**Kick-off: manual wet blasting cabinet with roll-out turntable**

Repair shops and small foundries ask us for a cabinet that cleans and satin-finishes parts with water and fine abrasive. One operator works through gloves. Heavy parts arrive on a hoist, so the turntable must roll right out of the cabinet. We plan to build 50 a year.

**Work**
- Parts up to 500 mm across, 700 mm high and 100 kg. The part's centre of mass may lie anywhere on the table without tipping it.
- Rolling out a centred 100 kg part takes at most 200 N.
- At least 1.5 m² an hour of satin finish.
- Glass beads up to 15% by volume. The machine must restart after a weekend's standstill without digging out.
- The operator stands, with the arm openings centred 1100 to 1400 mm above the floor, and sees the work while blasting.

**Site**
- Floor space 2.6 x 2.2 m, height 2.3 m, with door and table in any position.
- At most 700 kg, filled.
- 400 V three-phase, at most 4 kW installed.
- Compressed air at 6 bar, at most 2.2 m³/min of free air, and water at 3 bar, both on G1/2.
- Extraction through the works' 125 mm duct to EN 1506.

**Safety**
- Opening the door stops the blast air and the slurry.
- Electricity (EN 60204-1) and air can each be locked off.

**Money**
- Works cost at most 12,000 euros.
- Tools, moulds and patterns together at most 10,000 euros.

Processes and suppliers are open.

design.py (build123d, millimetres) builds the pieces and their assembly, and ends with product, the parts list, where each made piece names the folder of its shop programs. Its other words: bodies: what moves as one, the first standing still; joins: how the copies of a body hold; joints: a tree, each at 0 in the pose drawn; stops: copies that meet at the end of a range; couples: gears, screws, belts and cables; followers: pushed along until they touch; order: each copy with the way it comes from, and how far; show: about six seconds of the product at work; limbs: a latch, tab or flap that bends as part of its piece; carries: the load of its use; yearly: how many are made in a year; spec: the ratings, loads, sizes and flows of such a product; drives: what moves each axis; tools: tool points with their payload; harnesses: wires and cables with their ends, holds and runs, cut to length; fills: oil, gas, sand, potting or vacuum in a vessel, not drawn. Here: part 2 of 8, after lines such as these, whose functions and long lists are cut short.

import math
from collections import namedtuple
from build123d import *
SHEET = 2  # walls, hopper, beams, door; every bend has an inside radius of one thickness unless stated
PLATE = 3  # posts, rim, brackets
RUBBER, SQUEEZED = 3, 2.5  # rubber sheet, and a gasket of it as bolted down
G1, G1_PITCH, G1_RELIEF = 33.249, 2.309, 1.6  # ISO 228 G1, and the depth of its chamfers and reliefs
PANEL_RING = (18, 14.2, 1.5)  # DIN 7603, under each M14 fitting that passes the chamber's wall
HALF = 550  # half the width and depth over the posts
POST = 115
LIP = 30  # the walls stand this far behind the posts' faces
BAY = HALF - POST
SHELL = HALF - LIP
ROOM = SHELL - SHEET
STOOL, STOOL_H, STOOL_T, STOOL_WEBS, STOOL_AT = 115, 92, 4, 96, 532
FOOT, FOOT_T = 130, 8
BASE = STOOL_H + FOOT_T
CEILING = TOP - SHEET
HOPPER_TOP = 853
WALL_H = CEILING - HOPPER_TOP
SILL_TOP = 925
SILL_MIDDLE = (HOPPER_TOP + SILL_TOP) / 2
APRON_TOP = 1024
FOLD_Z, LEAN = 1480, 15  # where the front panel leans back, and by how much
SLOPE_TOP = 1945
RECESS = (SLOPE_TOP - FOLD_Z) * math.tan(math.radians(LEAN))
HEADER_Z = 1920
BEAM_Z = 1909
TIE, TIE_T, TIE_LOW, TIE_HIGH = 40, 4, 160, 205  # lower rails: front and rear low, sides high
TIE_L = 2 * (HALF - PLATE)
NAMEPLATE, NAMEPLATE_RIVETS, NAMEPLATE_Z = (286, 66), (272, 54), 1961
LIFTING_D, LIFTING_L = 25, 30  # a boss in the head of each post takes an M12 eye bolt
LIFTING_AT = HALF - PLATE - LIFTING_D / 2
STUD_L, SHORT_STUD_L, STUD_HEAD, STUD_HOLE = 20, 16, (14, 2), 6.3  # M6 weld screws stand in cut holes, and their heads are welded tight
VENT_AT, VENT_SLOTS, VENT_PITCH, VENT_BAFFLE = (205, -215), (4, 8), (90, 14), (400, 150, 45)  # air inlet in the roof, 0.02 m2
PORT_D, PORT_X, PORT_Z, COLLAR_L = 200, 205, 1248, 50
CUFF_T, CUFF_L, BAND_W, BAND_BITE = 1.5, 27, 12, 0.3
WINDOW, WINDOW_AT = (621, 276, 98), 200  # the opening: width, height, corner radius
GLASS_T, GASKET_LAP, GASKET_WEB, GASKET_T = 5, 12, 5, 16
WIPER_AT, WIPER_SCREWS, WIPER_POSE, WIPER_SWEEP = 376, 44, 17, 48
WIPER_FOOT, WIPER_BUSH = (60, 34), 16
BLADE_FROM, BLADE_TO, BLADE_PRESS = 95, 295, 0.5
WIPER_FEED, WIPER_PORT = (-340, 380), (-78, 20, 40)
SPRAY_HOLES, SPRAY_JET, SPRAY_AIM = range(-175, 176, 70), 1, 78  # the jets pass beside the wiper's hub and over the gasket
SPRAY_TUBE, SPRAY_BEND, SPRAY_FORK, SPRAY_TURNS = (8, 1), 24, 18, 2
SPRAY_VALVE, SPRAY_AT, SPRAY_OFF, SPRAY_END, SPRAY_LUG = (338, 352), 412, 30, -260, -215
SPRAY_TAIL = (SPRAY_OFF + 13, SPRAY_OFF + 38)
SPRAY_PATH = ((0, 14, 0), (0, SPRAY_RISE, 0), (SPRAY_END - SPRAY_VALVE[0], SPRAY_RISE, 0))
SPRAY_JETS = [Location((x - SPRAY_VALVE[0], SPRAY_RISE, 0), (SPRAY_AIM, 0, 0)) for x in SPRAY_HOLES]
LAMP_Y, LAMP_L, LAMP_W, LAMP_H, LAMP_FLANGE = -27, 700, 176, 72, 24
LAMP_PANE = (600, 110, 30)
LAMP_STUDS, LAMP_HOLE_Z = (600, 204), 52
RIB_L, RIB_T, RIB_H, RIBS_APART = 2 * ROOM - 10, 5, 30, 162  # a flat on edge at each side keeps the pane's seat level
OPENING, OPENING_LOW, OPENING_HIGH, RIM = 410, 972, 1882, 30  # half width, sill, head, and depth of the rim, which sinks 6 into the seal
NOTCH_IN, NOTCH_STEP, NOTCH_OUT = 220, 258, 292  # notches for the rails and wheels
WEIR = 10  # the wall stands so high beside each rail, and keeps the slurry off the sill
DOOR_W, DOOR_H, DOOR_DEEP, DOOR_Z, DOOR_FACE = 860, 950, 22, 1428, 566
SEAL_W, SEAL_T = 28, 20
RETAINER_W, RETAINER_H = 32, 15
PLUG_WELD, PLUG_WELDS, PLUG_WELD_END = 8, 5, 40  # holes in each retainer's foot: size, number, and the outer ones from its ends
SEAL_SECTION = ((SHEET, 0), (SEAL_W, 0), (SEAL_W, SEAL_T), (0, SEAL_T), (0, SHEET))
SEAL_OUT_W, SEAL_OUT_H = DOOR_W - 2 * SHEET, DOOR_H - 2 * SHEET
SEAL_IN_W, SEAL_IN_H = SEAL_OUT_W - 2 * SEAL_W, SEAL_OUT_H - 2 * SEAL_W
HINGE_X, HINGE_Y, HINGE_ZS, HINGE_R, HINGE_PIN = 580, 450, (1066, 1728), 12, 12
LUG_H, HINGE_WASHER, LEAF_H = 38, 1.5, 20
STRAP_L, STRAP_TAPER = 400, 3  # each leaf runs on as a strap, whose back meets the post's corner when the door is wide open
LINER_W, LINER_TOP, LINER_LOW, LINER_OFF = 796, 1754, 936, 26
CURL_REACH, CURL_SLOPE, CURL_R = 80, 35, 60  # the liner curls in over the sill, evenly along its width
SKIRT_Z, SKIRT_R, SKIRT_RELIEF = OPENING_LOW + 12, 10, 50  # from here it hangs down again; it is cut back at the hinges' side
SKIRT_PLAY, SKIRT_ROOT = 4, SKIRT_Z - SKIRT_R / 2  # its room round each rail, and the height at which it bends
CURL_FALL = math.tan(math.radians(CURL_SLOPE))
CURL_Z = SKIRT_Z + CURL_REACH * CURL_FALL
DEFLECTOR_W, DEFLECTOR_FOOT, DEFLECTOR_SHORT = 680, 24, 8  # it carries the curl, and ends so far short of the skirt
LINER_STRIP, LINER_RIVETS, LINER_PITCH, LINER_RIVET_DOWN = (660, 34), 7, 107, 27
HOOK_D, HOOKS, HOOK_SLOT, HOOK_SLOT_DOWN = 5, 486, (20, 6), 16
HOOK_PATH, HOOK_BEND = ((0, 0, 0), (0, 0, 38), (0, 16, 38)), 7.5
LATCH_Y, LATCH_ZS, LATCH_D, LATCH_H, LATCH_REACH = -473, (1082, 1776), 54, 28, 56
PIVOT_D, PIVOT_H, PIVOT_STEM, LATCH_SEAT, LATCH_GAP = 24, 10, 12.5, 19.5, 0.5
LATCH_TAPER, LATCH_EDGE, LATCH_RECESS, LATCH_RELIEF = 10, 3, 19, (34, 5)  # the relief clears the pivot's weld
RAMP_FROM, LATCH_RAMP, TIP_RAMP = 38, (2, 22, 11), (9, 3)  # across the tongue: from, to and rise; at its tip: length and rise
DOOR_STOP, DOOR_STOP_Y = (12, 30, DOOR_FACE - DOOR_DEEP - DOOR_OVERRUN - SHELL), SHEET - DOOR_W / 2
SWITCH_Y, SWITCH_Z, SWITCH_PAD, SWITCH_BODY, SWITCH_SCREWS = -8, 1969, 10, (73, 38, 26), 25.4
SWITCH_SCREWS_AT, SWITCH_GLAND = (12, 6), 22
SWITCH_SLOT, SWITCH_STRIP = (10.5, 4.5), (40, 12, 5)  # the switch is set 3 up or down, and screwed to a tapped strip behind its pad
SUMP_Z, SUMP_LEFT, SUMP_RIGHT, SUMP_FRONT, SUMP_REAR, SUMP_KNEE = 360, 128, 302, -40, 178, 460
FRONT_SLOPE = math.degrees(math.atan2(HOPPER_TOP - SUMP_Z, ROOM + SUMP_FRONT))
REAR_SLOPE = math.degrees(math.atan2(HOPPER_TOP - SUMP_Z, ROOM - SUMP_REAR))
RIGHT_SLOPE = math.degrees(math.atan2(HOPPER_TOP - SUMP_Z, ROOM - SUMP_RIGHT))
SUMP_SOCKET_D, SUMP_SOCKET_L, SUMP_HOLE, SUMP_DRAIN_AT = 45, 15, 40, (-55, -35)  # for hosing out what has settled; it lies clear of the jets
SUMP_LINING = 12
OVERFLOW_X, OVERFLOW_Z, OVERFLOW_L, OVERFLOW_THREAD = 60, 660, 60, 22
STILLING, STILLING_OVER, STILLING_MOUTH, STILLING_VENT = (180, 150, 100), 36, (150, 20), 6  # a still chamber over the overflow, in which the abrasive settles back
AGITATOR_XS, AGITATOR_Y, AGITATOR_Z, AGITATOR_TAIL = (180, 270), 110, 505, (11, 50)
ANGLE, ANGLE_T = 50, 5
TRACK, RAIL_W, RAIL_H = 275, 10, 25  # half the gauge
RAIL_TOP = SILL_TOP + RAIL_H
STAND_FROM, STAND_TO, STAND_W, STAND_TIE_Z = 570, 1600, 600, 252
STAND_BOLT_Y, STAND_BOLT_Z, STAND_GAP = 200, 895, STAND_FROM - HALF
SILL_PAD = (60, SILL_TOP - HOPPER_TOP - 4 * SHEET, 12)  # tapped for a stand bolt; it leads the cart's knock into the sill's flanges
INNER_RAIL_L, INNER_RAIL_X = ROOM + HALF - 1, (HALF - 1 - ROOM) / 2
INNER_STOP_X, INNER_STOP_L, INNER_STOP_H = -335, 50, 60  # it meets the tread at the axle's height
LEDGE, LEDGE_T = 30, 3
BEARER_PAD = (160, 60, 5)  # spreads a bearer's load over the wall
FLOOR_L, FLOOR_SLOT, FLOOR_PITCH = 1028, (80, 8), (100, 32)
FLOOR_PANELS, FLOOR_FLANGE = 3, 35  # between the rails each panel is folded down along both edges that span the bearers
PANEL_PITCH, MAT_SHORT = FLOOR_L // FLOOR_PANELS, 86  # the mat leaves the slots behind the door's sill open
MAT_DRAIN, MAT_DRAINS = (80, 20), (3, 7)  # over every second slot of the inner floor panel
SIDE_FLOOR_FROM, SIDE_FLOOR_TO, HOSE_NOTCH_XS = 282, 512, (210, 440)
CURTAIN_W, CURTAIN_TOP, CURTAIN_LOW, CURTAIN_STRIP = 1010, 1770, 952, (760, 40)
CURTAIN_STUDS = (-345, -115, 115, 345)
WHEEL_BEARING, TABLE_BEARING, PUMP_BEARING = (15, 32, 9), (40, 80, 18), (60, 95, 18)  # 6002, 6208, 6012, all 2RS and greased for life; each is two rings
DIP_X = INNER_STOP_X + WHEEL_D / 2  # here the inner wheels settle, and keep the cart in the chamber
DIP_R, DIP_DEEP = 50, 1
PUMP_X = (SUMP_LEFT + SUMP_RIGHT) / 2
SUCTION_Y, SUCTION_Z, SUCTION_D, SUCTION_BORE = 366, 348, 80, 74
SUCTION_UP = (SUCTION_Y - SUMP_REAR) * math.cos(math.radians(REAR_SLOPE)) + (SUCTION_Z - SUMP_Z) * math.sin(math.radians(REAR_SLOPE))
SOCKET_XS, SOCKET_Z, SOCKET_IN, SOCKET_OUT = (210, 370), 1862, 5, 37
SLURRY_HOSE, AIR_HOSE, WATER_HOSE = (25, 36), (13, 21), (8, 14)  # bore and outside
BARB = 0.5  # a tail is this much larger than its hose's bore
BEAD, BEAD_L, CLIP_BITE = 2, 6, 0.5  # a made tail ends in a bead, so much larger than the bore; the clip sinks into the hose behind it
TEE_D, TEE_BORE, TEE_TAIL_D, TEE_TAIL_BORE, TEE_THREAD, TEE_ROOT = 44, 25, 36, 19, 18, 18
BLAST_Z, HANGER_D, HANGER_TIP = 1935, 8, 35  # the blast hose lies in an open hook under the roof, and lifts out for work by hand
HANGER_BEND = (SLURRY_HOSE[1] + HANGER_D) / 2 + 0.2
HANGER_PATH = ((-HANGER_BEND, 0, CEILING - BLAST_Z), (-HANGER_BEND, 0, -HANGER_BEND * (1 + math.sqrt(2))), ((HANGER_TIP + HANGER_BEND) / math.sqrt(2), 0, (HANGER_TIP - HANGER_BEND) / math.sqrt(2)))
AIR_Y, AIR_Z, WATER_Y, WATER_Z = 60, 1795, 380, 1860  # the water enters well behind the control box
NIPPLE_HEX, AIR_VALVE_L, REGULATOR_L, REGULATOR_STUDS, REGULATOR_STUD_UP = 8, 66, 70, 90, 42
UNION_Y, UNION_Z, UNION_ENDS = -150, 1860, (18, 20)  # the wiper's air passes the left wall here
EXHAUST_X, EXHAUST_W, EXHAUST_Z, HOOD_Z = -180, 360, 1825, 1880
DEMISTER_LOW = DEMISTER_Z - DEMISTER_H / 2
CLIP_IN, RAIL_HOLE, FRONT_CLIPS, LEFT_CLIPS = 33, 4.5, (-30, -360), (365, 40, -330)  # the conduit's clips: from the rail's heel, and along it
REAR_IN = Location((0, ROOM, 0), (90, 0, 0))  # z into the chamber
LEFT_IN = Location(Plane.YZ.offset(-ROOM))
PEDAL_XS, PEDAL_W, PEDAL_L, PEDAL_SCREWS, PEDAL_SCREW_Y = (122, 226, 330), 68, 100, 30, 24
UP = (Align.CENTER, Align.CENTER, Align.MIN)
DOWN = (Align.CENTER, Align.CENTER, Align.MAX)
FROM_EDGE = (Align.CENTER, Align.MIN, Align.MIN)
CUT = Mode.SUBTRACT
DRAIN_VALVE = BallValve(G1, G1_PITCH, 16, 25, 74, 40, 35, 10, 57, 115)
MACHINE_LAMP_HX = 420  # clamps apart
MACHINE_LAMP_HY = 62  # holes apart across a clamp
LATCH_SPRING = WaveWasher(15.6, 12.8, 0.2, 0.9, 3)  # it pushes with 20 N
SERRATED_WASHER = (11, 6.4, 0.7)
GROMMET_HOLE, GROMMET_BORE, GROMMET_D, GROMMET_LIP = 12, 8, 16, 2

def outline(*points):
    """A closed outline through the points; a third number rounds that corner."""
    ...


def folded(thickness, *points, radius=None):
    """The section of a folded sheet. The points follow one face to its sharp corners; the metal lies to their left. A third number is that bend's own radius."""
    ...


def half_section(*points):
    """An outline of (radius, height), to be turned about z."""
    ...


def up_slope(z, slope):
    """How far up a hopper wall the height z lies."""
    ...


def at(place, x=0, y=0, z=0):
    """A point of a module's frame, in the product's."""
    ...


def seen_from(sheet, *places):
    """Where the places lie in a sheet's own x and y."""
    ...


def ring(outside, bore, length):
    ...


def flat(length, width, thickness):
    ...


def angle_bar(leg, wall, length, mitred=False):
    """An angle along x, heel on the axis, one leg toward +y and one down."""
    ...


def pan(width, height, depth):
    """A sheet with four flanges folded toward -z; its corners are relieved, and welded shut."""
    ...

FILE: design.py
def beaded_tail(size, root, end):
    """The (radius, height) of a tail for that hose, from its root to its tip."""
    shank, bead = (size[0] + BARB) / 2, (size[0] + BEAD) / 2
    return [(shank, root), (shank, end - BEAD_L), (bead, end - BEAD_L), (bead, end - BEAD_L + 2), (bead - BEAD, end)]


def hose_clip(diameter, width=BAND_W, bite=CLIP_BITE):
    band, worm, radius = 0.6, 0.35 * width, diameter / 2 - bite
    with BuildPart() as part:
        Cylinder(radius + band, width, align=UP)
        with Locations(Location((0, radius + worm + 0.1, width / 2), (0, 90, 0))):
            Cylinder(worm, 1.6 * width)
            Cylinder(worm - band, 1.6 * width, mode=CUT)  # the worm's housing
        Cylinder(radius, width, align=UP, mode=CUT)
    return part.part


def hose_fitting(thread, length, hexagon, off, grip, tail, turns):
    """An elbow or tee: a male thread down from z = 0, and a hose tail square to it at each of the turns."""
    body, bore = grip[0] - 4, 0.78 * tail
    with BuildPart() as part:
        Cylinder(thread / 2, length, align=DOWN)
        with BuildSketch():
            RegularPolygon(hexagon / 2, 6, major_radius=False)
        extrude(amount=NIPPLE_HEX)
        Cylinder(0.48 * hexagon, off + 0.55 * hexagon, align=UP)
        fillet(part.edges().group_by(Axis.Z)[-1], 0.12 * hexagon)
        for turn in turns:
            with Locations(tail_place(off, turn)):
                Cylinder(0.4 * hexagon, body, align=UP)
                Cylinder(tail / 2, grip[1], align=UP)
        with Locations((0, 0, -length)):
            Cylinder(0.36 * thread, length + off + 0.6 * bore, align=UP, mode=CUT)
        for turn in turns:
            with Locations(tail_place(off, turn)):
                Cylinder(bore / 2, grip[1], align=UP, mode=CUT)
    return part.part


def hose_elbow(thread, length, hexagon, off, grip, tail):
    """A swept elbow: a male thread down from z = 0, and a hose tail along +x."""
    bend = grip[0] - 4
    with BuildPart() as part:
        with BuildLine(Plane.XZ) as body:
            FilletPolyline((0, 0), (0, off), (grip[0] - 1, off), radius=bend)
        with BuildSketch():
            Circle(0.46 * hexagon)
        sweep(path=body.wire())
        Cylinder(thread / 2, length, align=DOWN)
        with BuildSketch():
            RegularPolygon(hexagon / 2, 6, major_radius=False)
        extrude(amount=NIPPLE_HEX)
        with Locations(tail_place(off) * Pos(0, 0, grip[0] - 1)):
            Cylinder(tail / 2, grip[1] - grip[0] + 1, align=UP)
        with BuildLine(Plane.XZ) as passage:
            FilletPolyline((0, -length), (0, off), (grip[1], off), radius=bend)
        with BuildSketch(Plane.XY.offset(-length)):
            Circle(0.38 * tail)
        sweep(path=passage.wire(), mode=CUT)
    return part.part


def tail_place(off, turn=0):
    """The frame of a fitting's hose tail, z along the tail."""
    return Pos(0, 0, off) * Rot(0, 0, turn) * Rot(0, 90, 0)


def nipple(thread, length, hexagon, body=NIPPLE_HEX):
    with BuildPart() as part:
        with BuildSketch():
            RegularPolygon(hexagon / 2, 6, major_radius=False)
        extrude(amount=body)
        with Locations((0, 0, body / 2)):
            Cylinder(thread / 2, body + 2 * length)
            Cylinder(0.36 * thread, body + 2 * length, mode=CUT)
    return part.part


def inner_ring(bore, outside, width):
    return ring(bore + 0.32 * (outside - bore), bore, width)


def outer_ring(bore, outside, width):
    return ring(outside, bore + 0.32 * (outside - bore) + 0.1, width)


def ball_row(bore, outside, width, play=0):
    """The room that a bearing's balls sweep."""
    with BuildPart() as part:
        with Locations((0, 0, width / 2)):
            Torus((bore + outside) / 4, 0.12 * (outside - bore) + play)
    return part.part


def make_pump_bearing_inner():
    with BuildPart() as part:
        add(inner_ring(*PUMP_BEARING))
        add(ball_row(*PUMP_BEARING, play=0.05), mode=CUT)
    return part.part


def make_pump_bearing_outer():
    """With its balls, which carry the thrust and the spring's preload from ring to ring."""
    with BuildPart() as part:
        add([outer_ring(*PUMP_BEARING), ball_row(*PUMP_BEARING)])
    return part.part


HEXAGONS = {4: (7, 2.8, 3.2), 5: (8, 3.5, 4.7), 6: (10, 4, 5.2), 8: (13, 5.3, 6.8), 10: (16, 6.4, 8.4), 12: (18, 7.5, 10.8), 16: (24, 10, 14.8)}  # flats, head, nut


def hexagon_head(flats, height):
    with BuildPart() as part:
        Cylinder(0.58 * flats, height, align=UP)
        chamfer(part.edges().filter_by(GeomType.CIRCLE), 0.07 * flats)
        with BuildSketch():
            RegularPolygon(flats / 2, 6, major_radius=False)
        extrude(amount=height, mode=Mode.INTERSECT)
    return part.part


def make_bolt(d, length):
    """ISO 4017."""
    with BuildPart() as part:
        add(hexagon_head(*HEXAGONS[d][:2]))
        Cylinder(d / 2, length, align=DOWN)
        chamfer(part.edges().group_by(Axis.Z)[0], 0.6)
    return part.part


def make_nut(d):
    """ISO 4032."""
    with BuildPart() as part:
        add(hexagon_head(*HEXAGONS[d][::2]))
        Cylinder(d / 2, 3 * d, mode=CUT)
    return part.part


def make_stud(d, length):
    with BuildPart() as part:
        Cylinder(d / 2, length, align=DOWN)
        chamfer(part.edges().group_by(Axis.Z)[0], 0.6)
    return part.part


def make_lock_nut(d):
    """ISO 7040, with a nylon insert in its crown."""
    (flats, height), crown = HEXAGONS[d][::2], 0.3 * d
    with BuildPart() as part:
        add(hexagon_head(flats, height))
        with Locations((0, 0, height)):
            Cone(0.47 * flats, 0.4 * flats, crown, align=UP)
        Hole(d / 2)
    return part.part


def make_serrated_washer():
    """Its teeth cut through paint, and lock the nut."""
    with BuildPart() as part:
        add(ring(*SERRATED_WASHER))
        with PolarLocations(SERRATED_WASHER[0] / 2, 12):
            Box(2.6, 0.4, SERRATED_WASHER[2], align=UP, mode=CUT)
    return part.part


WASHERS = {4: (9, 4.3, 0.8), 6: (12, 6.4, 1.6), 8: (16, 8.4, 1.6), 10: (20, 10.5, 2), 12: (24, 13, 2.5)}  # ISO 7089: outside, bore, thickness
LATCH_WASHER = (18, 6.4, 1.6)  # ISO 7093


def make_cap_screw(d, length):
    """ISO 4762."""
    head, key = {4: (7, 3), 5: (8.5, 4), 6: (10, 5), 8: (13, 6)}[d]
    with BuildPart() as part:
        Cylinder(head / 2, d, align=UP)
        Cylinder(d / 2, length, align=DOWN)
        with BuildSketch(Plane.XY.offset(d)):
            RegularPolygon(key / 2, 6, major_radius=False)
        extrude(amount=-0.55 * d, mode=CUT)
    return part.part


def make_pan_screw(d, length):
    """ISO 7045."""
    head, height = {3: (5.6, 2.4), 4: (8, 3.1), 5: (9.5, 3.7)}[d]
    with BuildPart() as part:
        Cylinder(head / 2, height, align=UP)
        fillet(part.edges().group_by(Axis.Z)[-1], 0.5 * height)
        Cylinder(d / 2, length, align=DOWN)
        with Locations((0, 0, height)):
            Box(d, 0.2 * d, height, mode=CUT)
            Box(0.2 * d, d, height, mode=CUT)
    return part.part


def make_table_screw():
    """ISO 10642 M8 x 20."""
    with BuildPart() as part:
        revolve(half_section((0, 0), (8.95, 0), (4, -4.95), (4, -20), (0, -20)), Axis.Z)
        with BuildSketch():
            RegularPolygon(2.5, 6, major_radius=False)
        extrude(amount=-3.5, mode=CUT)
    return part.part


def make_set_screw(d, length):
    """ISO 4026."""
    with BuildPart() as part:
        Cylinder(d / 2, length, align=DOWN)
        with BuildSketch():
            RegularPolygon(d / 4, 6, major_radius=False)
        extrude(amount=-d / 2, mode=CUT)
    return part.part


def make_rivet(grip):
    """Blind rivet 4, as set."""
    with BuildPart() as part:
        revolve(half_section((1.2, 1.7), (2.5, 1.4), (4.2, 0.6), (4.2, 0), (2, 0), (2, -grip), (2.9, -grip), (2.9, -grip - 1.5), (2, -grip - 2.5), (1.2, -grip - 2.5)), Axis.Z)
    return part.part


# Frame


def make_stool_plate():
    return flat(STOOL, STOOL, STOOL_T)


def make_stool_web():
    return flat(STOOL_T, STOOL - 10, STOOL_H - 2 * STOOL_T)


def make_foot_plate():
    with BuildPart() as part:
        with BuildSketch():
            RectangleRounded(FOOT, FOOT, 3)
            Circle(7, mode=CUT)  # for an anchor bolt
        extrude(amount=FOOT_T)
    return part.part


def make_post():
    with BuildPart() as part:
        extrude(folded(PLATE, (LIP, POST), (0, POST), (0, 0), (POST, 0), (POST, LIP)), CEILING - BASE)
    return part.part


def make_lifting_boss():
    return ring(LIFTING_D, 12, LIFTING_L)  # M12


def make_lower_rail():
    return angle_bar(TIE, TIE_T, TIE_L)


def conduit_rail(clips):
    with BuildPart() as part:
        add(make_lower_rail())
        with Locations(*[(x, CLIP_IN) for x in clips]):
            Hole(RAIL_HOLE / 2)
    return part.part


def make_left_rail():
    return conduit_rail(LEFT_CLIPS)


def make_pedal_rail():
    with BuildPart() as part:
        add(conduit_rail(FRONT_CLIPS))
        with Locations(*[(x, PEDAL_SCREW_Y) for x in PEDAL_XS]):
            with GridLocations(PEDAL_SCREWS, 0, 2, 1):
                Hole(RAIL_HOLE / 2)
    return part.part


def channel(height):
    """A beam between two posts: its web is flush with them, and its flanges reach the wall."""
    return Plane.YZ * folded(SHEET, (LIP, height), (0, height), (0, 0), (LIP, 0))


def make_sill():
    with BuildPart() as part:
        extrude(channel(SILL_TOP - HOPPER_TOP), BAY, both=True)
    return part.part


def make_door_sill():
    with BuildPart() as part:
        extrude(channel(SILL_TOP - HOPPER_TOP), BAY, both=True)
        with BuildSketch(Plane.XZ):
            with Locations(*[(side * STAND_BOLT_Y, STAND_BOLT_Z - HOPPER_TOP) for side in (-1, 1)]):
                Circle(5.5)
        extrude(amount=-SHEET, mode=CUT)
    return part.part


def make_sill_pad():
    with BuildPart() as part:
        Box(*SILL_PAD, align=UP)
        with Locations((0, STAND_BOLT_Z - SILL_MIDDLE)):
            Hole(5)  # M10
    return part.part


def make_apron():
    with BuildPart() as part:
        extrude(channel(APRON_TOP - HOPPER_TOP), BAY, both=True)
    return part.part


def make_top_beam():
    with BuildPart() as part:
        extrude(Plane.YZ * folded(SHEET, (0, CEILING - BEAM_Z), (0, 0), (LIP, 0)), BAY, both=True)
    return part.part


def make_header():
    reach = (HEADER_Z - FOLD_Z) * math.tan(math.radians(LEAN))
    with BuildPart() as part:
        extrude(Plane.YZ * folded(SHEET, (0, CEILING - HEADER_Z), (0, 0), (reach, 0)), BAY, both=True)
        with BuildSketch(Plane.XZ):
            with Locations((0, NAMEPLATE_Z - HEADER_Z)):
                with GridLocations(*NAMEPLATE_RIVETS, 2, 2):
                    Circle(2.05)
        extrude(amount=-SHEET, mode=CUT)
    return part.part


def make_nameplate():
    with BuildPart() as part:
        with BuildSketch():
            RectangleRounded(*NAMEPLATE, 2)
            with GridLocations(*NAMEPLATE_RIVETS, 2, 2):
                Circle(2.05, mode=CUT)
        extrude(amount=1)
    return part.part


# Chamber


def make_left_wall():
    with BuildPart() as part:
        with BuildSketch():
            Rectangle(2 * SHELL, WALL_H, align=(Align.CENTER, Align.MIN))
            with Locations((AIR_Y, AIR_Z - HOPPER_TOP), (WATER_Y, WATER_Z - HOPPER_TOP)):
                Circle(15.1, mode=CUT)  # air and water sockets
            with Locations((UNION_Y, UNION_Z - HOPPER_TOP)):
                Circle(7.1, mode=CUT)
            with Locations(*seen_from(LEFT_IN * Pos(0, HOPPER_TOP), *CURTAIN_FIXINGS[4:], *BOX_FIXINGS, *REGULATOR_FIXINGS, EARTH_FIXING)):
                Circle(STUD_HOLE / 2, mode=CUT)
        extrude(amount=SHEET)
    return part.part


def make_rear_wall():
    with BuildPart() as part:
        with BuildSketch():
            Rectangle(2 * ROOM, WALL_H, align=(Align.CENTER, Align.MIN))
            with Locations(*[(x, SOCKET_Z - HOPPER_TOP) for x in SOCKET_XS]):
                Circle(24.2, mode=CUT)
            with Locations((EXHAUST_X, EXHAUST_Z - HOPPER_TOP)):
                RectangleRounded(EXHAUST_W - 40, 70, 10, mode=CUT)  # mist outlet
            with Locations((EXHAUST_X, DEMISTER_LOW + SHEET + 5 - HOPPER_TOP)):
                SlotOverall(120, 10, mode=CUT)  # the demister drains back behind the curtain
            with Locations(*seen_from(REAR_IN * Pos(0, HOPPER_TOP), *CURTAIN_FIXINGS[:4])):
                Circle(STUD_HOLE / 2, mode=CUT)
        extrude(amount=SHEET)
    return part.part


def make_door_frame():
    with BuildPart() as part:
        with BuildSketch():
            Rectangle(2 * SHELL, WALL_H, align=(Align.CENTER, Align.MIN))
            weir, (inner, outer) = SILL_TOP + WEIR, [TRACK + side * (RAIL_W / 2 + 0.3) for side in (-1, 1)]
            half = [(NOTCH_IN, OPENING_LOW), (NOTCH_IN, RAIL_TOP), (NOTCH_STEP, RAIL_TOP), (NOTCH_STEP, weir), (inner, weir), (inner, SILL_TOP), (outer, SILL_TOP), (outer, weir),
                    (NOTCH_OUT, weir), (NOTCH_OUT, OPENING_LOW), (OPENING, OPENING_LOW), (OPENING, OPENING_HIGH)]
            add(outline(*[(y, z - HOPPER_TOP) for y, z in half], *[(-y, z - HOPPER_TOP) for y, z in half[::-1]]), mode=CUT)
        extrude(amount=SHEET)
    return part.part


def make_head_rim():
    return flat(2 * (OPENING + PLATE), PLATE, RIM)


def make_jamb_rim():
    return flat(PLATE, OPENING_HIGH - OPENING_LOW, RIM)


def make_middle_rim():
    return flat(2 * NOTCH_IN, PLATE, RIM)


def make_corner_rim():
    return flat(OPENING + PLATE - NOTCH_OUT, PLATE, RIM)


def make_front_frame():
    with BuildPart() as part:
        with BuildSketch():
            Rectangle(2 * ROOM, WALL_H, align=(Align.CENTER, Align.MIN))
            with Locations((0, APRON_TOP + SHEET - HOPPER_TOP)):
                Rectangle(2 * BAY, WALL_H, align=(Align.CENTER, Align.MIN), mode=CUT)
        extrude(amount=SHEET)
    return part.part


def make_front_panel():
    """Its origin is the middle of the fold under the window."""
    low = APRON_TOP - FOLD_Z
    with BuildPart() as part:
        extrude(Plane.YZ * folded(SHEET, (RECESS, CEILING - FOLD_Z), (RECESS, SLOPE_TOP - FOLD_Z), (0, 0), (0, low), (LIP, low)), BAY, both=True)
        with BuildSketch(Plane.XZ):
            with Locations((-PORT_X, PORT_Z - FOLD_Z), (PORT_X, PORT_Z - FOLD_Z)):
                Circle(PORT_D / 2)
        extrude(amount=-SHEET, mode=CUT)
        with BuildSketch(Plane(Rot(90 - LEAN, 0, 0))):
            with Locations((0, WINDOW_AT)):
                RectangleRounded(*WINDOW)
            with Locations((0, WIPER_AT)):
                Circle(WIPER_BUSH / 2 + 0.25)
                with GridLocations(WIPER_SCREWS, 0, 2, 1):
                    Circle(3.3)
            with Locations(SPRAY_VALVE, WIPER_FEED):
                Circle(7.1)
        extrude(amount=2 * SHEET, both=True, mode=CUT)
    return part.part


def make_cheek():
    """Closes the side of the window's recess. Its origin is its top front corner."""
    reach = RECESS + 8 - LIP - SHEET
    with BuildPart() as part:
        extrude(outline((0, 0), (reach, 0), (reach, SLOPE_TOP - CEILING), (4, SLOPE_TOP - CEILING - 365), (0, SLOPE_TOP - CEILING - 365)), SHEET)
    return part.part


def make_post_liner():
    """Keeps the slurry off a front post's lip, between front panel and front frame. Its origin is the panel's fold."""
    low, knee = APRON_TOP + SHEET - FOLD_Z, -SHEET * math.tan(math.radians(LEAN / 2))
    with BuildPart() as part:
        extrude(outline((SHEET, low, SHEET), (LIP + SHEET, low), (LIP + SHEET, knee + LIP / math.tan(math.radians(LEAN))), (SHEET, knee, SHEET)), SHEET)
    return part.part


def make_roof():
    with BuildPart() as part:
        with BuildSketch():
            RectangleRounded(2 * HALF, 2 * HALF, 2 * PLATE)
            with Locations((0, LAMP_Y)):
                RectangleRounded(*LAMP_PANE, mode=CUT)
                with GridLocations(*LAMP_STUDS, 2, 2):
                    Circle(STUD_HOLE / 2, mode=CUT)
            with Locations(VENT_AT):
                with GridLocations(*VENT_PITCH, *VENT_SLOTS):
                    SlotOverall(*FLOOR_SLOT, mode=CUT)
            with GridLocations(2 * LIFTING_AT, 2 * LIFTING_AT, 2, 2):
                Circle(6.75, mode=CUT)
        extrude(amount=SHEET)
    return part.part


def make_roof_rib():
    return flat(RIB_L, RIB_T, RIB_H)


def make_vent_baffle():
    """Keeps the splash from the air inlet, and leads the air toward the window. Its origin is the middle of its top edge."""
    length, reach, drop = VENT_BAFFLE
    with BuildPart() as part:
        extrude(Plane.YZ * folded(SHEET, (-reach, -drop), (0, 5 - drop), (0, 0)), length / 2, both=True)
    return part.part


def make_hose_hanger():
    """An open hook. Its origin is the centre of its bend."""
    with BuildPart() as part:
        with BuildLine() as path:
            FilletPolyline(*HANGER_PATH, radius=HANGER_BEND)
        with BuildSketch(Plane(HANGER_PATH[0])):
            Circle(HANGER_D / 2)
        sweep(path=path.wire())
    return part.part


def hopper_wall(slope):
    """The outline that the hopper's front and rear share."""
    top = up_slope(HOPPER_TOP, slope)
    return outline((SUMP_LEFT, 0), (SUMP_RIGHT, 0), (ROOM, top), (-ROOM, top), (SUMP_LEFT, up_slope(SUMP_KNEE, slope)))


def make_hopper_front():
    with BuildPart() as part:
        extrude(hopper_wall(FRONT_SLOPE), SHEET)
    return part.part


def make_hopper_rear():
    with BuildPart() as part:
        extrude(hopper_wall(REAR_SLOPE), SHEET)
        with Locations((PUMP_X, SUCTION_UP)):
            Hole(SUCTION_BORE / 2)
        with Locations((OVERFLOW_X, up_slope(OVERFLOW_Z, REAR_SLOPE))):
            Hole(12.5)
    return part.part


def make_hopper_right():
    top = up_slope(HOPPER_TOP, RIGHT_SLOPE)
    with BuildPart() as part:
        extrude(outline((SUMP_FRONT, 0), (SUMP_REAR, 0), (ROOM, top), (-ROOM, top)), SHEET)
    return part.part


def knee_edges():
    """Where the hopper's front and rear pass the height of the left wall's knee."""
    share = (SUMP_KNEE - SUMP_Z) / (HOPPER_TOP - SUMP_Z)
    return SUMP_FRONT - share * (ROOM + SUMP_FRONT), SUMP_REAR + share * (ROOM - SUMP_REAR)


def make_hopper_left():
    top = math.hypot(HOPPER_TOP - SUMP_KNEE, ROOM + SUMP_LEFT)
    with BuildPart() as part:
        extrude(outline(*[(y, 0) for y in knee_edges()], (ROOM, top), (-ROOM, top)), SHEET)
    return part.part


def make_sump_wall():
    with BuildPart() as part:
        extrude(outline((SUMP_REAR, 0), (SUMP_FRONT, 0), *[(y, SUMP_KNEE - SUMP_Z) for y in knee_edges()]), SHEET)
    return part.part


def make_sump_floor():
    with BuildPart() as part:
        Box(SUMP_RIGHT - SUMP_LEFT, SUMP_REAR - SUMP_FRONT, PLATE, align=UP)
        with Locations(SUMP_DRAIN_AT):
            Hole(SUMP_HOLE / 2)
    return part.part


def make_sump_lining():
    """Polyurethane, poured onto the blasted and primed floor round a plug in the drain. It takes the agitators' jets."""
    front, rear, right = [SUMP_LINING / math.tan(math.radians(slope)) for slope in (FRONT_SLOPE, REAR_SLOPE, RIGHT_SLOPE)]
    x, y = (SUMP_RIGHT - SUMP_LEFT) / 2, (SUMP_REAR - SUMP_FRONT) / 2
    with BuildPart() as part:
        extrude(Plane.YZ * outline((-y, 0), (y, 0), (y + rear, SUMP_LINING), (-y - front, SUMP_LINING)), 2 * x, both=True)
        extrude(Plane.XZ * outline((SHEET - x, 0), (x, 0), (x + right, SUMP_LINING), (SHEET - x, SUMP_LINING)), 2 * y, both=True, mode=Mode.INTERSECT)
        with Locations(SUMP_DRAIN_AT):
            Hole(SUMP_HOLE / 2 - 2)
    return part.part


def make_sump_socket():
    """Tapped G1, and welded under the sump's floor, in which its spigot ends flush."""
    spigot = SUMP_HOLE / 2 - 0.2
    with BuildPart() as part:
        revolve(half_section((G1 / 2, PLATE), (spigot, PLATE), (spigot, 0), (SUMP_SOCKET_D / 2, 0), (SUMP_SOCKET_D / 2, -SUMP_SOCKET_L), (G1 / 2, -SUMP_SOCKET_L)), Axis.Z)
    return part.part


def make_overflow_pipe():
    with BuildPart() as part:
        Cylinder(G1 / 2, OVERFLOW_L, align=UP)  # G1 at its free end
        chamfer(part.edges().group_by(Axis.Z)[-1], G1_RELIEF)
        Hole(12.5)
    return part.part


def make_stilling_box():
    """Water enters by the mouth at its foot, and rises too slowly to carry the grains. The vent keeps the drain line from siphoning."""
    (_, height, depth), (wide, high) = STILLING, STILLING_MOUTH
    with BuildPart() as part:
        add(pan(*STILLING))
        with Locations((0, -height / 2, -depth)):
            Box(wide, 2 * SHEET, high, align=UP, mode=CUT)
        with Locations((0, (height - STILLING_OVER) / 2)):
            Hole(STILLING_VENT / 2)
    return part.part


def make_overflow_tail():
    """G1 down from z = 0. It takes the hose to the works' settling tank."""
    with BuildPart() as part:
        Cylinder(G1 / 2, DRAIN_VALVE.deep - 2, align=DOWN)
        add(hexagon_head(36, NIPPLE_HEX))
        revolve(half_section((0, NIPPLE_HEX), *beaded_tail(SLURRY_HOSE, NIPPLE_HEX, AGITATOR_TAIL[1]), (0, AGITATOR_TAIL[1])), Axis.Z)
        Hole(TEE_TAIL_BORE / 2 + 1)
    return part.part


def make_glove_collar():
    return ring(PORT_D + 2 * SHEET, PORT_D, COLLAR_L)


def make_bearer():
    return angle_bar(ANGLE, ANGLE_T, 2 * (ROOM - BEARER_PAD[2]))


def make_bearer_pad():
    return flat(*BEARER_PAD)


def make_ledge():
    return angle_bar(LEDGE, LEDGE_T, 2 * ROOM)


def make_inner_rail():
    with BuildPart() as part:
        Box(INNER_RAIL_L, RAIL_W, RAIL_H, align=UP)
        with Locations(Location((DIP_X - INNER_RAIL_X, 0, RAIL_H - DIP_DEEP + DIP_R), (90, 0, 0))):
            Cylinder(DIP_R, RAIL_W, mode=CUT)
    return part.part


def make_inner_stop():
    return flat(INNER_STOP_L, RAIL_W, INNER_STOP_H)


def side_floor(rows, shift=0):
    """Its slots run the short way, from bearer to ledge."""
    with BuildPart() as part:
        with BuildSketch():
            RectangleRounded(FLOOR_L, SIDE_FLOOR_TO - SIDE_FLOOR_FROM, 5)
            with Locations((0, shift)):
                with GridLocations(*FLOOR_PITCH[::-1], FLOOR_L // FLOOR_PITCH[1] - 1, rows):
                    SlotOverall(*FLOOR_SLOT, rotation=90, mode=CUT)
        extrude(amount=PLATE)
    return part.part


def make_middle_floor():
    """Its flanges hang between the bearers, so that it can't slip off them."""
    side, low = PANEL_PITCH / 2 - 2, PLATE - FLOOR_FLANGE
    with BuildPart() as part:
        extrude(Plane.XZ * folded(PLATE, (side, low), (side, PLATE), (-side, PLATE), (-side, low)), STAND_W / 2 - ANGLE - 5, both=True)
        Box(2 * (side - 3 * PLATE), 2 * TRACK - RAIL_W - 4, PLATE, align=UP)
        with BuildSketch():
            with GridLocations(*FLOOR_PITCH, PANEL_PITCH // FLOOR_PITCH[0], 15):
                SlotOverall(*FLOOR_SLOT)
        extrude(amount=PLATE, mode=CUT)
    return part.part


def make_floor_mat():
    with BuildPart() as part:
        with BuildSketch():
            with Locations((-MAT_SHORT / 2, 0)):
                Rectangle(FLOOR_L - 20 - MAT_SHORT, 2 * NOTCH_IN + 60)
            with Locations((-PANEL_PITCH, 0)):
                with GridLocations(FLOOR_PITCH[0], 2 * FLOOR_PITCH[1], *MAT_DRAINS):
                    SlotOverall(*MAT_DRAIN, mode=CUT)
        extrude(amount=RUBBER)
    return part.part


def make_front_floor():
    return side_floor(2)


def make_rear_floor():
    width = SIDE_FLOOR_TO - SIDE_FLOOR_FROM
    with BuildPart() as part:
        add(side_floor(1, -FLOOR_PITCH[0] / 2))
        with BuildSketch():
            with Locations(*[(x, width / 2) for x in HOSE_NOTCH_XS]):
                SlotOverall(210, 60, rotation=90)  # the agitator hoses pass here
        extrude(amount=PLATE, mode=CUT)
    return part.part


def curtain_sheet(width, height, thickness):
    """Its origin is the middle of the top edge."""
    with BuildPart() as part:
        with BuildSketch():
            RectangleRounded(width, height, 2, align=(Align.CENTER, Align.MAX))
            with Locations(*[(x, -CURTAIN_STRIP[1] / 2) for x in CURTAIN_STUDS]):
                Circle(4 if thickness == RUBBER else 3.3, mode=CUT)
        extrude(amount=thickness)
    return part.part


def make_curtain():
    return curtain_sheet(CURTAIN_W, CURTAIN_TOP - CURTAIN_LOW, RUBBER)


def make_curtain_strip():
    return curtain_sheet(*CURTAIN_STRIP, SHEET)


# Gloves


def sleeve(rows, less=0.0):
    """A solid through elliptic sections (along z, drop, half width, half height)."""
    with BuildPart() as part:
        for z, drop, wide, high in rows:
            with BuildSketch(Plane.XY.offset(z)):
                with Locations((0, drop)):
                    Ellipse(high - less, wide - less, rotation=90)
        loft(ruled=True)
    return part.part

def forearm(rows):
    """The sleeve through the rows and a hand at its end, thumb up: the outside, and the room in it."""
    z, drop = rows[-1][:2]
    rows = [*rows, (z + 45, drop, 22, 54), (z + 100, drop, 19, 56)]
    solids = []
    for less in (0, CUFF_T):
        with BuildPart() as part:
            add(sleeve([*rows[:-1], (z + 100 - less, *rows[-1][1:])], less))
            digits = [(Pos(0, drop + y, z + 90), length) for y, length in ((-34, 78), (-11.5, 86), (11.5, 80), (34, 64))]
            for place, length in [*digits, (Location((0, drop - 25, z + 30), (50, 0, 0)), 85)]:
                with BuildPart(place, mode=Mode.ADD) as finger:
                    Cylinder(10.5 - less, length - less, align=UP)
                    fillet(finger.edges().filter_by(GeomType.CIRCLE).sort_by(Axis.Z)[-1], 9 - less)
        solids.append(part.part)
    return solids


def make_left_glove():
    """z runs into the chamber from the collar's end, y down."""
    cuff = PORT_D / 2 + SHEET + CUFF_T
    outside, room = forearm([(CUFF_T, 0, 96, 97), (50, 14, 66, 88), (130, 36, 54, 70), (220, 54, 42, 55), (270, 60, 30, 43)])
    with BuildPart() as part:
        revolve(half_section((cuff - CUFF_T, -CUFF_L), (cuff, -CUFF_L), (cuff, CUFF_T), (93, CUFF_T), (93, 0), (cuff - CUFF_T, 0)), Axis.Z)
        add(outside)
        add(room, mode=CUT)
    return part.part


def make_right_glove():
    cuff, face = PORT_D / 2 + SHEET + CUFF_T, -COLLAR_L - SHEET
    bulge = [(face - 165, -2, 16, 43), (face - 120, 16, 42, 74), (face - 62, 36, 62, 106), (face - 8, 5, 84, 92), (0, 0, 96, 97)]
    outside, room = forearm([(face - 165, -2, 11, 37), (face - 90, 8, 34, 50), (face + 20, 14, 40, 52), (face + 110, 24, 30, 43)])
    with BuildPart() as part:
        add(sleeve(bulge))
        add(sleeve([(face - 165 + CUFF_T, *bulge[0][1:]), *bulge[1:]], CUFF_T), mode=CUT)
        revolve(half_section((cuff - CUFF_T, -CUFF_L), (cuff, -CUFF_L), (cuff, CUFF_T), (93, CUFF_T), (93, 0), (cuff - CUFF_T, 0)), Axis.Z)
        add(outside)
        add(room, mode=CUT)
    return part.part


# Wiper and window spray; z points out of the leaning panel


def make_wiper_motor():
    """Air motor: a rack piston in a cylinder under the spindle, with the reversing valve on top."""
    with BuildPart() as part:
        Box(*WIPER_FOOT, 20, align=UP)
        Cylinder(WIPER_BUSH / 2, 14, align=DOWN)  # sealed bush
        with Locations(Location((0, -14, 42), (0, 90, 0))):
            Cylinder(25, 112)
        with Locations((0, 14, 18)):
            Box(104, 40, 42, align=UP)  # valve chest
        for side in (-1, 1):
            with BuildSketch(Plane.YZ.offset(side * 56)):
                with Locations((-14, 42)):
                    Circle(28)
                    with PolarLocations(28, 4, 45):
                        Circle(6)
                with Locations((20, 40)):
                    SlotOverall(44, 26)
            extrude(amount=6, both=True)  # end covers
        with Locations((0, 0, 20)):
            Cylinder(13, 52, align=UP)  # spindle boss
        with Locations((-44, 26, 60)):
            Cylinder(7, 12, align=UP)
            Cylinder(3.5, 34, align=UP)
        with Locations((-44, 26, 90)):
            Cylinder(8, 9, align=UP)  # speed screw
        with Locations(Location(WIPER_PORT, (0, 90, 0))):
            Cylinder(6, 18, align=UP)
            Cylinder(3, 14, align=UP, mode=CUT)  # push-in 6
        Cylinder(4.05, 200, mode=CUT)
        with GridLocations(WIPER_SCREWS, 0, 2, 1):
            Cylinder(3, 14, align=UP, mode=CUT)
    return part.part


def make_wiper_gasket():
    """Under the motor's foot, round the bush and both screws."""
    with BuildPart() as part:
        with BuildSketch():
            RectangleRounded(*WIPER_FOOT, 2)
            Circle(WIPER_BUSH / 2, mode=CUT)
            with GridLocations(WIPER_SCREWS, 0, 2, 1):
                Circle(3.1, mode=CUT)
        extrude(amount=RUBBER)
    return part.part


def make_wiper_spindle():
    with BuildPart() as part:
        with Locations((0, 0, -32)):
            Cylinder(4, 110, align=UP)
        with BuildSketch(Plane.XY.offset(72.2)):
            Circle(9)
            with Locations((0, -20)):
                SlotOverall(46, 12, rotation=90)  # parking lever
        extrude(amount=7)
        with Locations((0, 3, -32)):
            Box(8, 2, 14, align=FROM_EDGE, mode=CUT)  # flat for the arm
    return part.part


def make_wiper_arm():
    """Sprung arm, pressed on the spindle's flat inside the glass."""
    reach = (BLADE_FROM + BLADE_TO) / 2
    with BuildPart() as part:
        with Locations((0, 0, -32)):
            Cylinder(9, 14, align=UP)
        extrude(Plane.YZ * outline((0, -30), (0, -20), (-60, -22), (10 - reach, -21), (10 - reach, -16), (-10 - reach, -16), (-10 - reach, -24), (-60, -30)), 4, both=True)
        with BuildSketch():
            Circle(3.98)
            with Locations((0, 4)):
                Rectangle(8, 2, mode=CUT)
        extrude(amount=-40, mode=CUT)
    return part.part


def make_wiper_blade():
    glass = BLADE_PRESS - SQUEEZED - (SHEET + GLASS_T) / 2
    with BuildPart() as part:
        extrude(Plane.XZ.offset(BLADE_FROM) * outline((-0.5, glass), (0.5, glass), (1.5, -10), (4, -11), (4, -16), (-4, -16), (-4, -11), (-1.5, -10)), BLADE_TO - BLADE_FROM)
    return part.part


def make_panel_nut():
    """M14 x 1."""
    with BuildPart() as part:
        add(hexagon_head(19, 5))
        Cylinder(7, 20, mode=CUT)
    return part.part


def make_wiper_union():
    """Bulkhead union, push-in 6 at both ends."""
    with BuildPart() as part:
        add(hexagon_head(17, 6))
        Cylinder(6, UNION_ENDS[0], align=UP)
        Cylinder(7, UNION_ENDS[1], align=DOWN)
        Cylinder(2, 60, mode=CUT)
        with Locations((0, 0, 11), (0, 0, -13)):
            Cylinder(3, 14, mode=CUT)
    return part.part


def make_spray_valve():
    """Angle needle valve behind the panel: a hose tail in line with the stem, and a compression fitting for the pipe."""
    collar, back, tip = -SHEET - PANEL_RING[2], 1 - SPRAY_TAIL[0], -SPRAY_TAIL[1]
    with BuildPart() as part:
        revolve(half_section((4, 16), (7, 16), (7, collar), (11, collar), (11, back), (4.25, back), (4.25, tip), (2.5, tip), (2.5, back + 4), (4, back + 4)), Axis.Z)
        with Locations(Location((0, 0, -SPRAY_OFF), (-90, 0, 0))):
            with Locations((0, 0, 6)):
                Cylinder(6, 8, align=UP)
            with Locations((0, 0, 14)):
                add(hexagon_head(14, 10))
            Cylinder(2.5, 24, align=UP, mode=CUT)
            with Locations((0, 0, 14)):
                Cylinder(4, 10, align=UP, mode=CUT)
    return part.part


def make_spray_knob():
    with BuildPart() as part:
        with BuildSketch(Plane.XY.offset(28)) as star:
            Circle(21)
            with PolarLocations(27, 6):
                Circle(10, mode=CUT)
            fillet(star.vertices(), 2)
        extrude(amount=13)
        with Locations((0, 0, 41)):
            Cylinder(12, 6, mode=CUT)
            Box(5.48, 5.48, 30, mode=CUT)
    return part.part


def make_spray_stem():
    with BuildPart() as part:
        with Locations((0, 0, 28)):
            Cylinder(3.95, SPRAY_OFF + 21, align=DOWN)
            Box(5.5, 5.5, 10, align=UP)
    return part.part


def make_spray_pipe():
    """From the valve up and across the top of the glass."""
    d, wall = SPRAY_TUBE
    with BuildPart() as part:
        with BuildLine() as path:
            FilletPolyline(*SPRAY_PATH, radius=SPRAY_BEND)
        with BuildSketch(Plane.XZ.offset(-SPRAY_PATH[0][1])):
            Circle(d / 2)
            Circle(d / 2 - wall, mode=CUT)
        sweep(path=path.wire())
        with Locations(*SPRAY_JETS):
            Cylinder(SPRAY_JET / 2, d, align=UP, mode=CUT)
    return part.part


def make_spray_plug():
    with BuildPart() as part:
        revolve(half_section((0, -2), (4, -2), (4, 0), (2.95, 0), (2.95, 6), (0, 6)), Axis.Z)
    return part.part


def make_spray_lug():
    """A fork on the front panel, which carries the pipe's far end."""
    with BuildPart() as part:
        with BuildSketch():
            Circle(SPRAY_FORK / 2)
            Rectangle(SPRAY_FORK, SPRAY_OFF - SHEET, align=(Align.CENTER, Align.MIN))
            with Locations((0, -SPRAY_FORK / 2)):
                SlotCenterToCenter(SPRAY_FORK, SPRAY_TUBE[0] + 0.2, rotation=90, mode=CUT)
        extrude(amount=PLATE)
    return part.part


# Lamp


def make_lamp_housing():
    side, brim = LAMP_W / 2 - SHEET, LAMP_W / 2 + LAMP_FLANGE
    with BuildPart() as part:
        extrude(Plane.YZ * folded(SHEET, (-brim, 0), (-side, 0), (-side, LAMP_H - SHEET), (side, LAMP_H - SHEET), (side, 0), (brim, 0)), LAMP_L / 2, both=True)
        with GridLocations(*LAMP_STUDS, 2, 2):
            Hole(4)
        with GridLocations(MACHINE_LAMP_HX, MACHINE_LAMP_HY, 2, 2):
            Hole(2.75)
    return part.part


def make_lamp_end():
    with BuildPart() as part:
        with BuildSketch() as plate:
            Rectangle(LAMP_W - 2 * SHEET, LAMP_H - SHEET, align=(Align.CENTER, Align.MIN))
            fillet(plate.vertices().group_by(Axis.Y)[-1], SHEET)
            with Locations((0, LAMP_HOLE_Z)):
                Circle(GROMMET_HOLE / 2, mode=CUT)  # vent at one end, cable at the other
        extrude(amount=SHEET)
    return part.part


# Door: x runs toward the hinges, y up, z out


def make_door_pan():
    return pan(DOOR_W, DOOR_H, DOOR_DEEP)


def retainer(length):
    """An angle that forms the seal's groove. Its heel is on the x axis, and its mitred foot lies toward +y."""
    with BuildPart() as part:
        extrude(Plane.YZ * folded(SHEET, (0, RETAINER_H), (0, 0), (RETAINER_W, 0)), length / 2 - 2 * SHEET - 0.5, both=True)
        extrude(outline((0.5 - length / 2, 0), (length / 2 - 0.5, 0), (0, length / 2 - 0.5)), RETAINER_H, mode=Mode.INTERSECT)
        with Locations((0, RETAINER_W / 2 + SHEET)):
            with GridLocations((length - 2 * PLUG_WELD_END) / (PLUG_WELDS - 1), 0, PLUG_WELDS, 1):
                Hole(PLUG_WELD / 2)
    return part.part


def make_short_retainer():
    return retainer(SEAL_IN_W)


def make_long_retainer():
    return retainer(SEAL_IN_H)


def seal_strip(length):
    """Soft EPDM sponge along x, mitred at both ends. Its outer face is y = 0, and a bevel clears the door's fold."""
    with BuildPart() as part:
        extrude(Plane.YZ * outline(*SEAL_SECTION), length / 2, both=True)
        extrude(outline((-length / 2, 0), (length / 2, 0), (0, length / 2)), SEAL_T, mode=Mode.INTERSECT)
    return part.part


def make_door_seal():
    return seal_strip(SEAL_OUT_H)


def make_door_end_seal():
    return seal_strip(SEAL_OUT_W)


def make_liner_hook():
    with BuildPart() as part:
        with BuildLine() as path:
            FilletPolyline(*HOOK_PATH, radius=HOOK_BEND)
        with BuildSketch():
            Circle(HOOK_D / 2)
        sweep(path=path.wire())
    return part.part


def liner_holes():
    """For the rivets and the hooks, from the middle of the top edge."""
    with BuildSketch() as holes:
        with Locations((0, -LINER_RIVET_DOWN)):
            with GridLocations(LINER_PITCH, 0, LINER_RIVETS, 1):
                Circle(2.05)
        with Locations((-HOOKS / 2, -HOOK_SLOT_DOWN), (HOOKS / 2, -HOOK_SLOT_DOWN)):
            SlotOverall(*HOOK_SLOT, rotation=90)
    return holes.sketch


def make_door_liner():
    """Its curl passes over rails and rim, and leads the water back. Its skirt screens the rail notches from inside.

    The skirt brushes over rails and rim as the door swings; laid right back it still ends inside the wall, and so drops free. The origin is the middle of the top edge.
    """
    low, shoulder, knee = [z - LINER_TOP for z in (LINER_LOW, SKIRT_Z, CURL_Z)]
    ramp = Plane(Location((-LINER_W / 2, shoulder, CURL_REACH), (CURL_SLOPE - 90, 0, 0)))
    ramp_l = math.hypot(CURL_REACH, knee - shoulder) - CURL_R * CURL_FALL
    with BuildPart() as part:
        extrude(Plane.YZ * folded(RUBBER, (low, CURL_REACH), (shoulder, CURL_REACH, SKIRT_R), (knee, 0, CURL_R), (0, 0)), LINER_W / 2, both=True)
        extrude(ramp * outline((0, ramp_l), (SKIRT_RELIEF, SKIRT_R), (SKIRT_RELIEF, -CURL_REACH), (0, -CURL_REACH)), CURL_REACH, both=True, mode=CUT)
        extrude(liner_holes(), RUBBER, mode=CUT)
        with BuildSketch(Plane.XY.offset(CURL_REACH)):
            with Locations((-TRACK, low), (TRACK, low)):
                RectangleRounded(RAIL_W + 2 * SKIRT_PLAY, 2 * (RAIL_TOP + SKIRT_PLAY - LINER_LOW), SKIRT_PLAY)
        extrude(amount=RUBBER, mode=CUT)
    return part.part


def make_liner_deflector():
    """A shelf inside the door, on which the liner's curl is bonded. Its origin lies on the pan, level with the curl's knee."""
    off = LINER_OFF - SHEET
    root, edge = (off - SHEET) * CURL_FALL, CURL_REACH - DEFLECTOR_SHORT
    with BuildPart() as part:
        extrude(Plane.YZ * folded(SHEET, (root + DEFLECTOR_FOOT, SHEET), (root, SHEET), (-edge * CURL_FALL, off + edge)), DEFLECTOR_W / 2, both=True)
        with Locations((0, root + DEFLECTOR_FOOT / 2 + SHEET)):
            with GridLocations((DEFLECTOR_W - 2 * PLUG_WELD_END) / (PLUG_WELDS - 1), 0, PLUG_WELDS, 1):
                Hole(PLUG_WELD / 2)
    return part.part


def make_liner_strip():
    with BuildPart() as part:
        with BuildSketch():
            RectangleRounded(*LINER_STRIP, 2, align=(Align.CENTER, Align.MAX))
        extrude(amount=SHEET)
        extrude(liner_holes(), SHEET, mode=CUT)
    return part.part


def make_switch_tab():
    with BuildPart() as part:
        extrude(Plane.YZ * folded(PLATE, (40, 27), (16, PLATE), (0, PLATE)), 16, both=True)
    return part.part


def make_hinge_lug():
    with BuildPart() as part:
        with BuildSketch():
            Circle(HINGE_R)
            Rectangle(HINGE_X - HALF, 2 * HINGE_R, align=(Align.MAX, Align.CENTER))
            Circle(HINGE_PIN / 2, mode=CUT)
        extrude(amount=LUG_H)
    return part.part


def make_hinge_pin():
    """It slips into its lug, and is welded round the bevel at its foot."""
    seat, free, top = HINGE_PIN / 2 - 0.02, HINGE_PIN / 2 - 0.1, LUG_H + HINGE_WASHER + LEAF_H + 2
    with BuildPart() as part:
        revolve(half_section((0, 0), (seat - 2, 0), (seat, 2), (seat, LUG_H), (free, LUG_H + 1), (free, top - 2), (free - 1.2, top), (0, top)), Axis.Z)
    return part.part


def make_hinge_washer():
    return ring(22, HINGE_PIN + 0.2, HINGE_WASHER)


def make_hinge_leaf():
    """Drawn about the pin, with the door shut."""
    face, (x, y, _) = DOOR_FACE - HINGE_X, at(Rot(0, 0, -STRAP_TAPER), HINGE_R)
    tip = x - (STRAP_L + y) * math.tan(math.radians(STRAP_TAPER))
    with BuildPart() as part:
        with BuildSketch():
            Circle(HINGE_R)
            add(outline((face, -STRAP_L), (tip, -STRAP_L, 3), (x, y), (0, 0), (face, -22)))
            Circle(HINGE_PIN / 2, mode=CUT)
        extrude(amount=LEAF_H)
    return part.part


def make_latch_pivot():
    """The latch turns on its stem, between the wave spring on its shoulder and the washer on its end."""
    foot, stem = PIVOT_D / 2 - 0.5, PIVOT_STEM / 2 - 0.08
    with BuildPart() as part:
        revolve(half_section((3, 0), (foot, 0), (foot, PIVOT_H - 0.5), (foot - 0.5, PIVOT_H), (stem, PIVOT_H), (stem, LATCH_SEAT - 0.5), (stem - 0.5, LATCH_SEAT), (3, LATCH_SEAT)), Axis.Z)  # M6
    return part.part


def latch_outline():
    """The hub, and a tongue whose flanks leave it at a tangent."""
    x, y, _ = at(Rot(0, 0, -LATCH_TAPER), y=LATCH_D / 2)
    tip = y - (LATCH_REACH - x) * math.tan(math.radians(LATCH_TAPER))
    with BuildSketch() as plan:
        with BuildLine():
            Polyline((x, -y), (LATCH_REACH, -tip), (LATCH_REACH, tip), (x, y))
            ThreePointArc((x, y), (-LATCH_D / 2, 0), (x, -y))
        make_face()
        fillet(plan.vertices().group_by(Axis.X)[-1], 5)
    return plan.sketch


def make_latch():
    """A turn button. The ramps under its tongue draw the door onto its seal."""
    under, spring, (flat_to, ramp_to, rise) = DOOR_FACE - HALF, PIVOT_H + LATCH_SPRING.height, LATCH_RAMP
    with BuildPart() as part:
        with Locations((0, 0, LATCH_GAP)):
            Cylinder(LATCH_D / 2, under - LATCH_GAP, align=UP)
        extrude(Pos(0, 0, under) * latch_outline(), LATCH_H - under)
        fillet(part.edges().group_by(Axis.Z)[-1], LATCH_EDGE)
        for side in (-1, 1):
            extrude(Plane.YZ.offset(RAMP_FROM) * outline((side * flat_to, under), (side * ramp_to, under), (side * ramp_to, under + rise)), LATCH_REACH, mode=CUT)
        extrude(Plane.XZ * outline((LATCH_REACH - TIP_RAMP[0], under), (LATCH_REACH, under), (LATCH_REACH, under + TIP_RAMP[1])), LATCH_D / 2, both=True, mode=CUT)
        for bore, depth in (LATCH_RELIEF, (PIVOT_D, spring), (PIVOT_STEM, LATCH_H)):
            Cylinder(bore / 2, depth, align=UP, mode=CUT)
        with Locations((0, 0, LATCH_H)):
            Hole(LATCH_RECESS / 2, LATCH_H - LATCH_SEAT)
    return part.part


def make_door_stop():
    return flat(*DOOR_STOP)


def make_switch_pad():
    """A slotted channel, which stands on the beam with its flanges."""
    side = SWITCH_BODY[1] / 2 + SHEET
    with BuildPart() as part:
        extrude(Plane.YZ * folded(SHEET, (side, 0), (side, SWITCH_PAD), (-side, SWITCH_PAD), (-side, 0)), SWITCH_BODY[0] / 2 - 4, both=True)
        with BuildSketch():
            with Locations(SWITCH_SCREWS_AT):
                with GridLocations(SWITCH_SCREWS, 0, 2, 1):
                    SlotOverall(*SWITCH_SLOT, rotation=90)
        extrude(amount=SWITCH_PAD, mode=CUT)
    return part.part


def make_switch_strip():
    with BuildPart() as part:
        Box(*SWITCH_STRIP, align=DOWN)
        with GridLocations(SWITCH_SCREWS, 0, 2, 1):
            Hole(2)  # M4
    return part.part
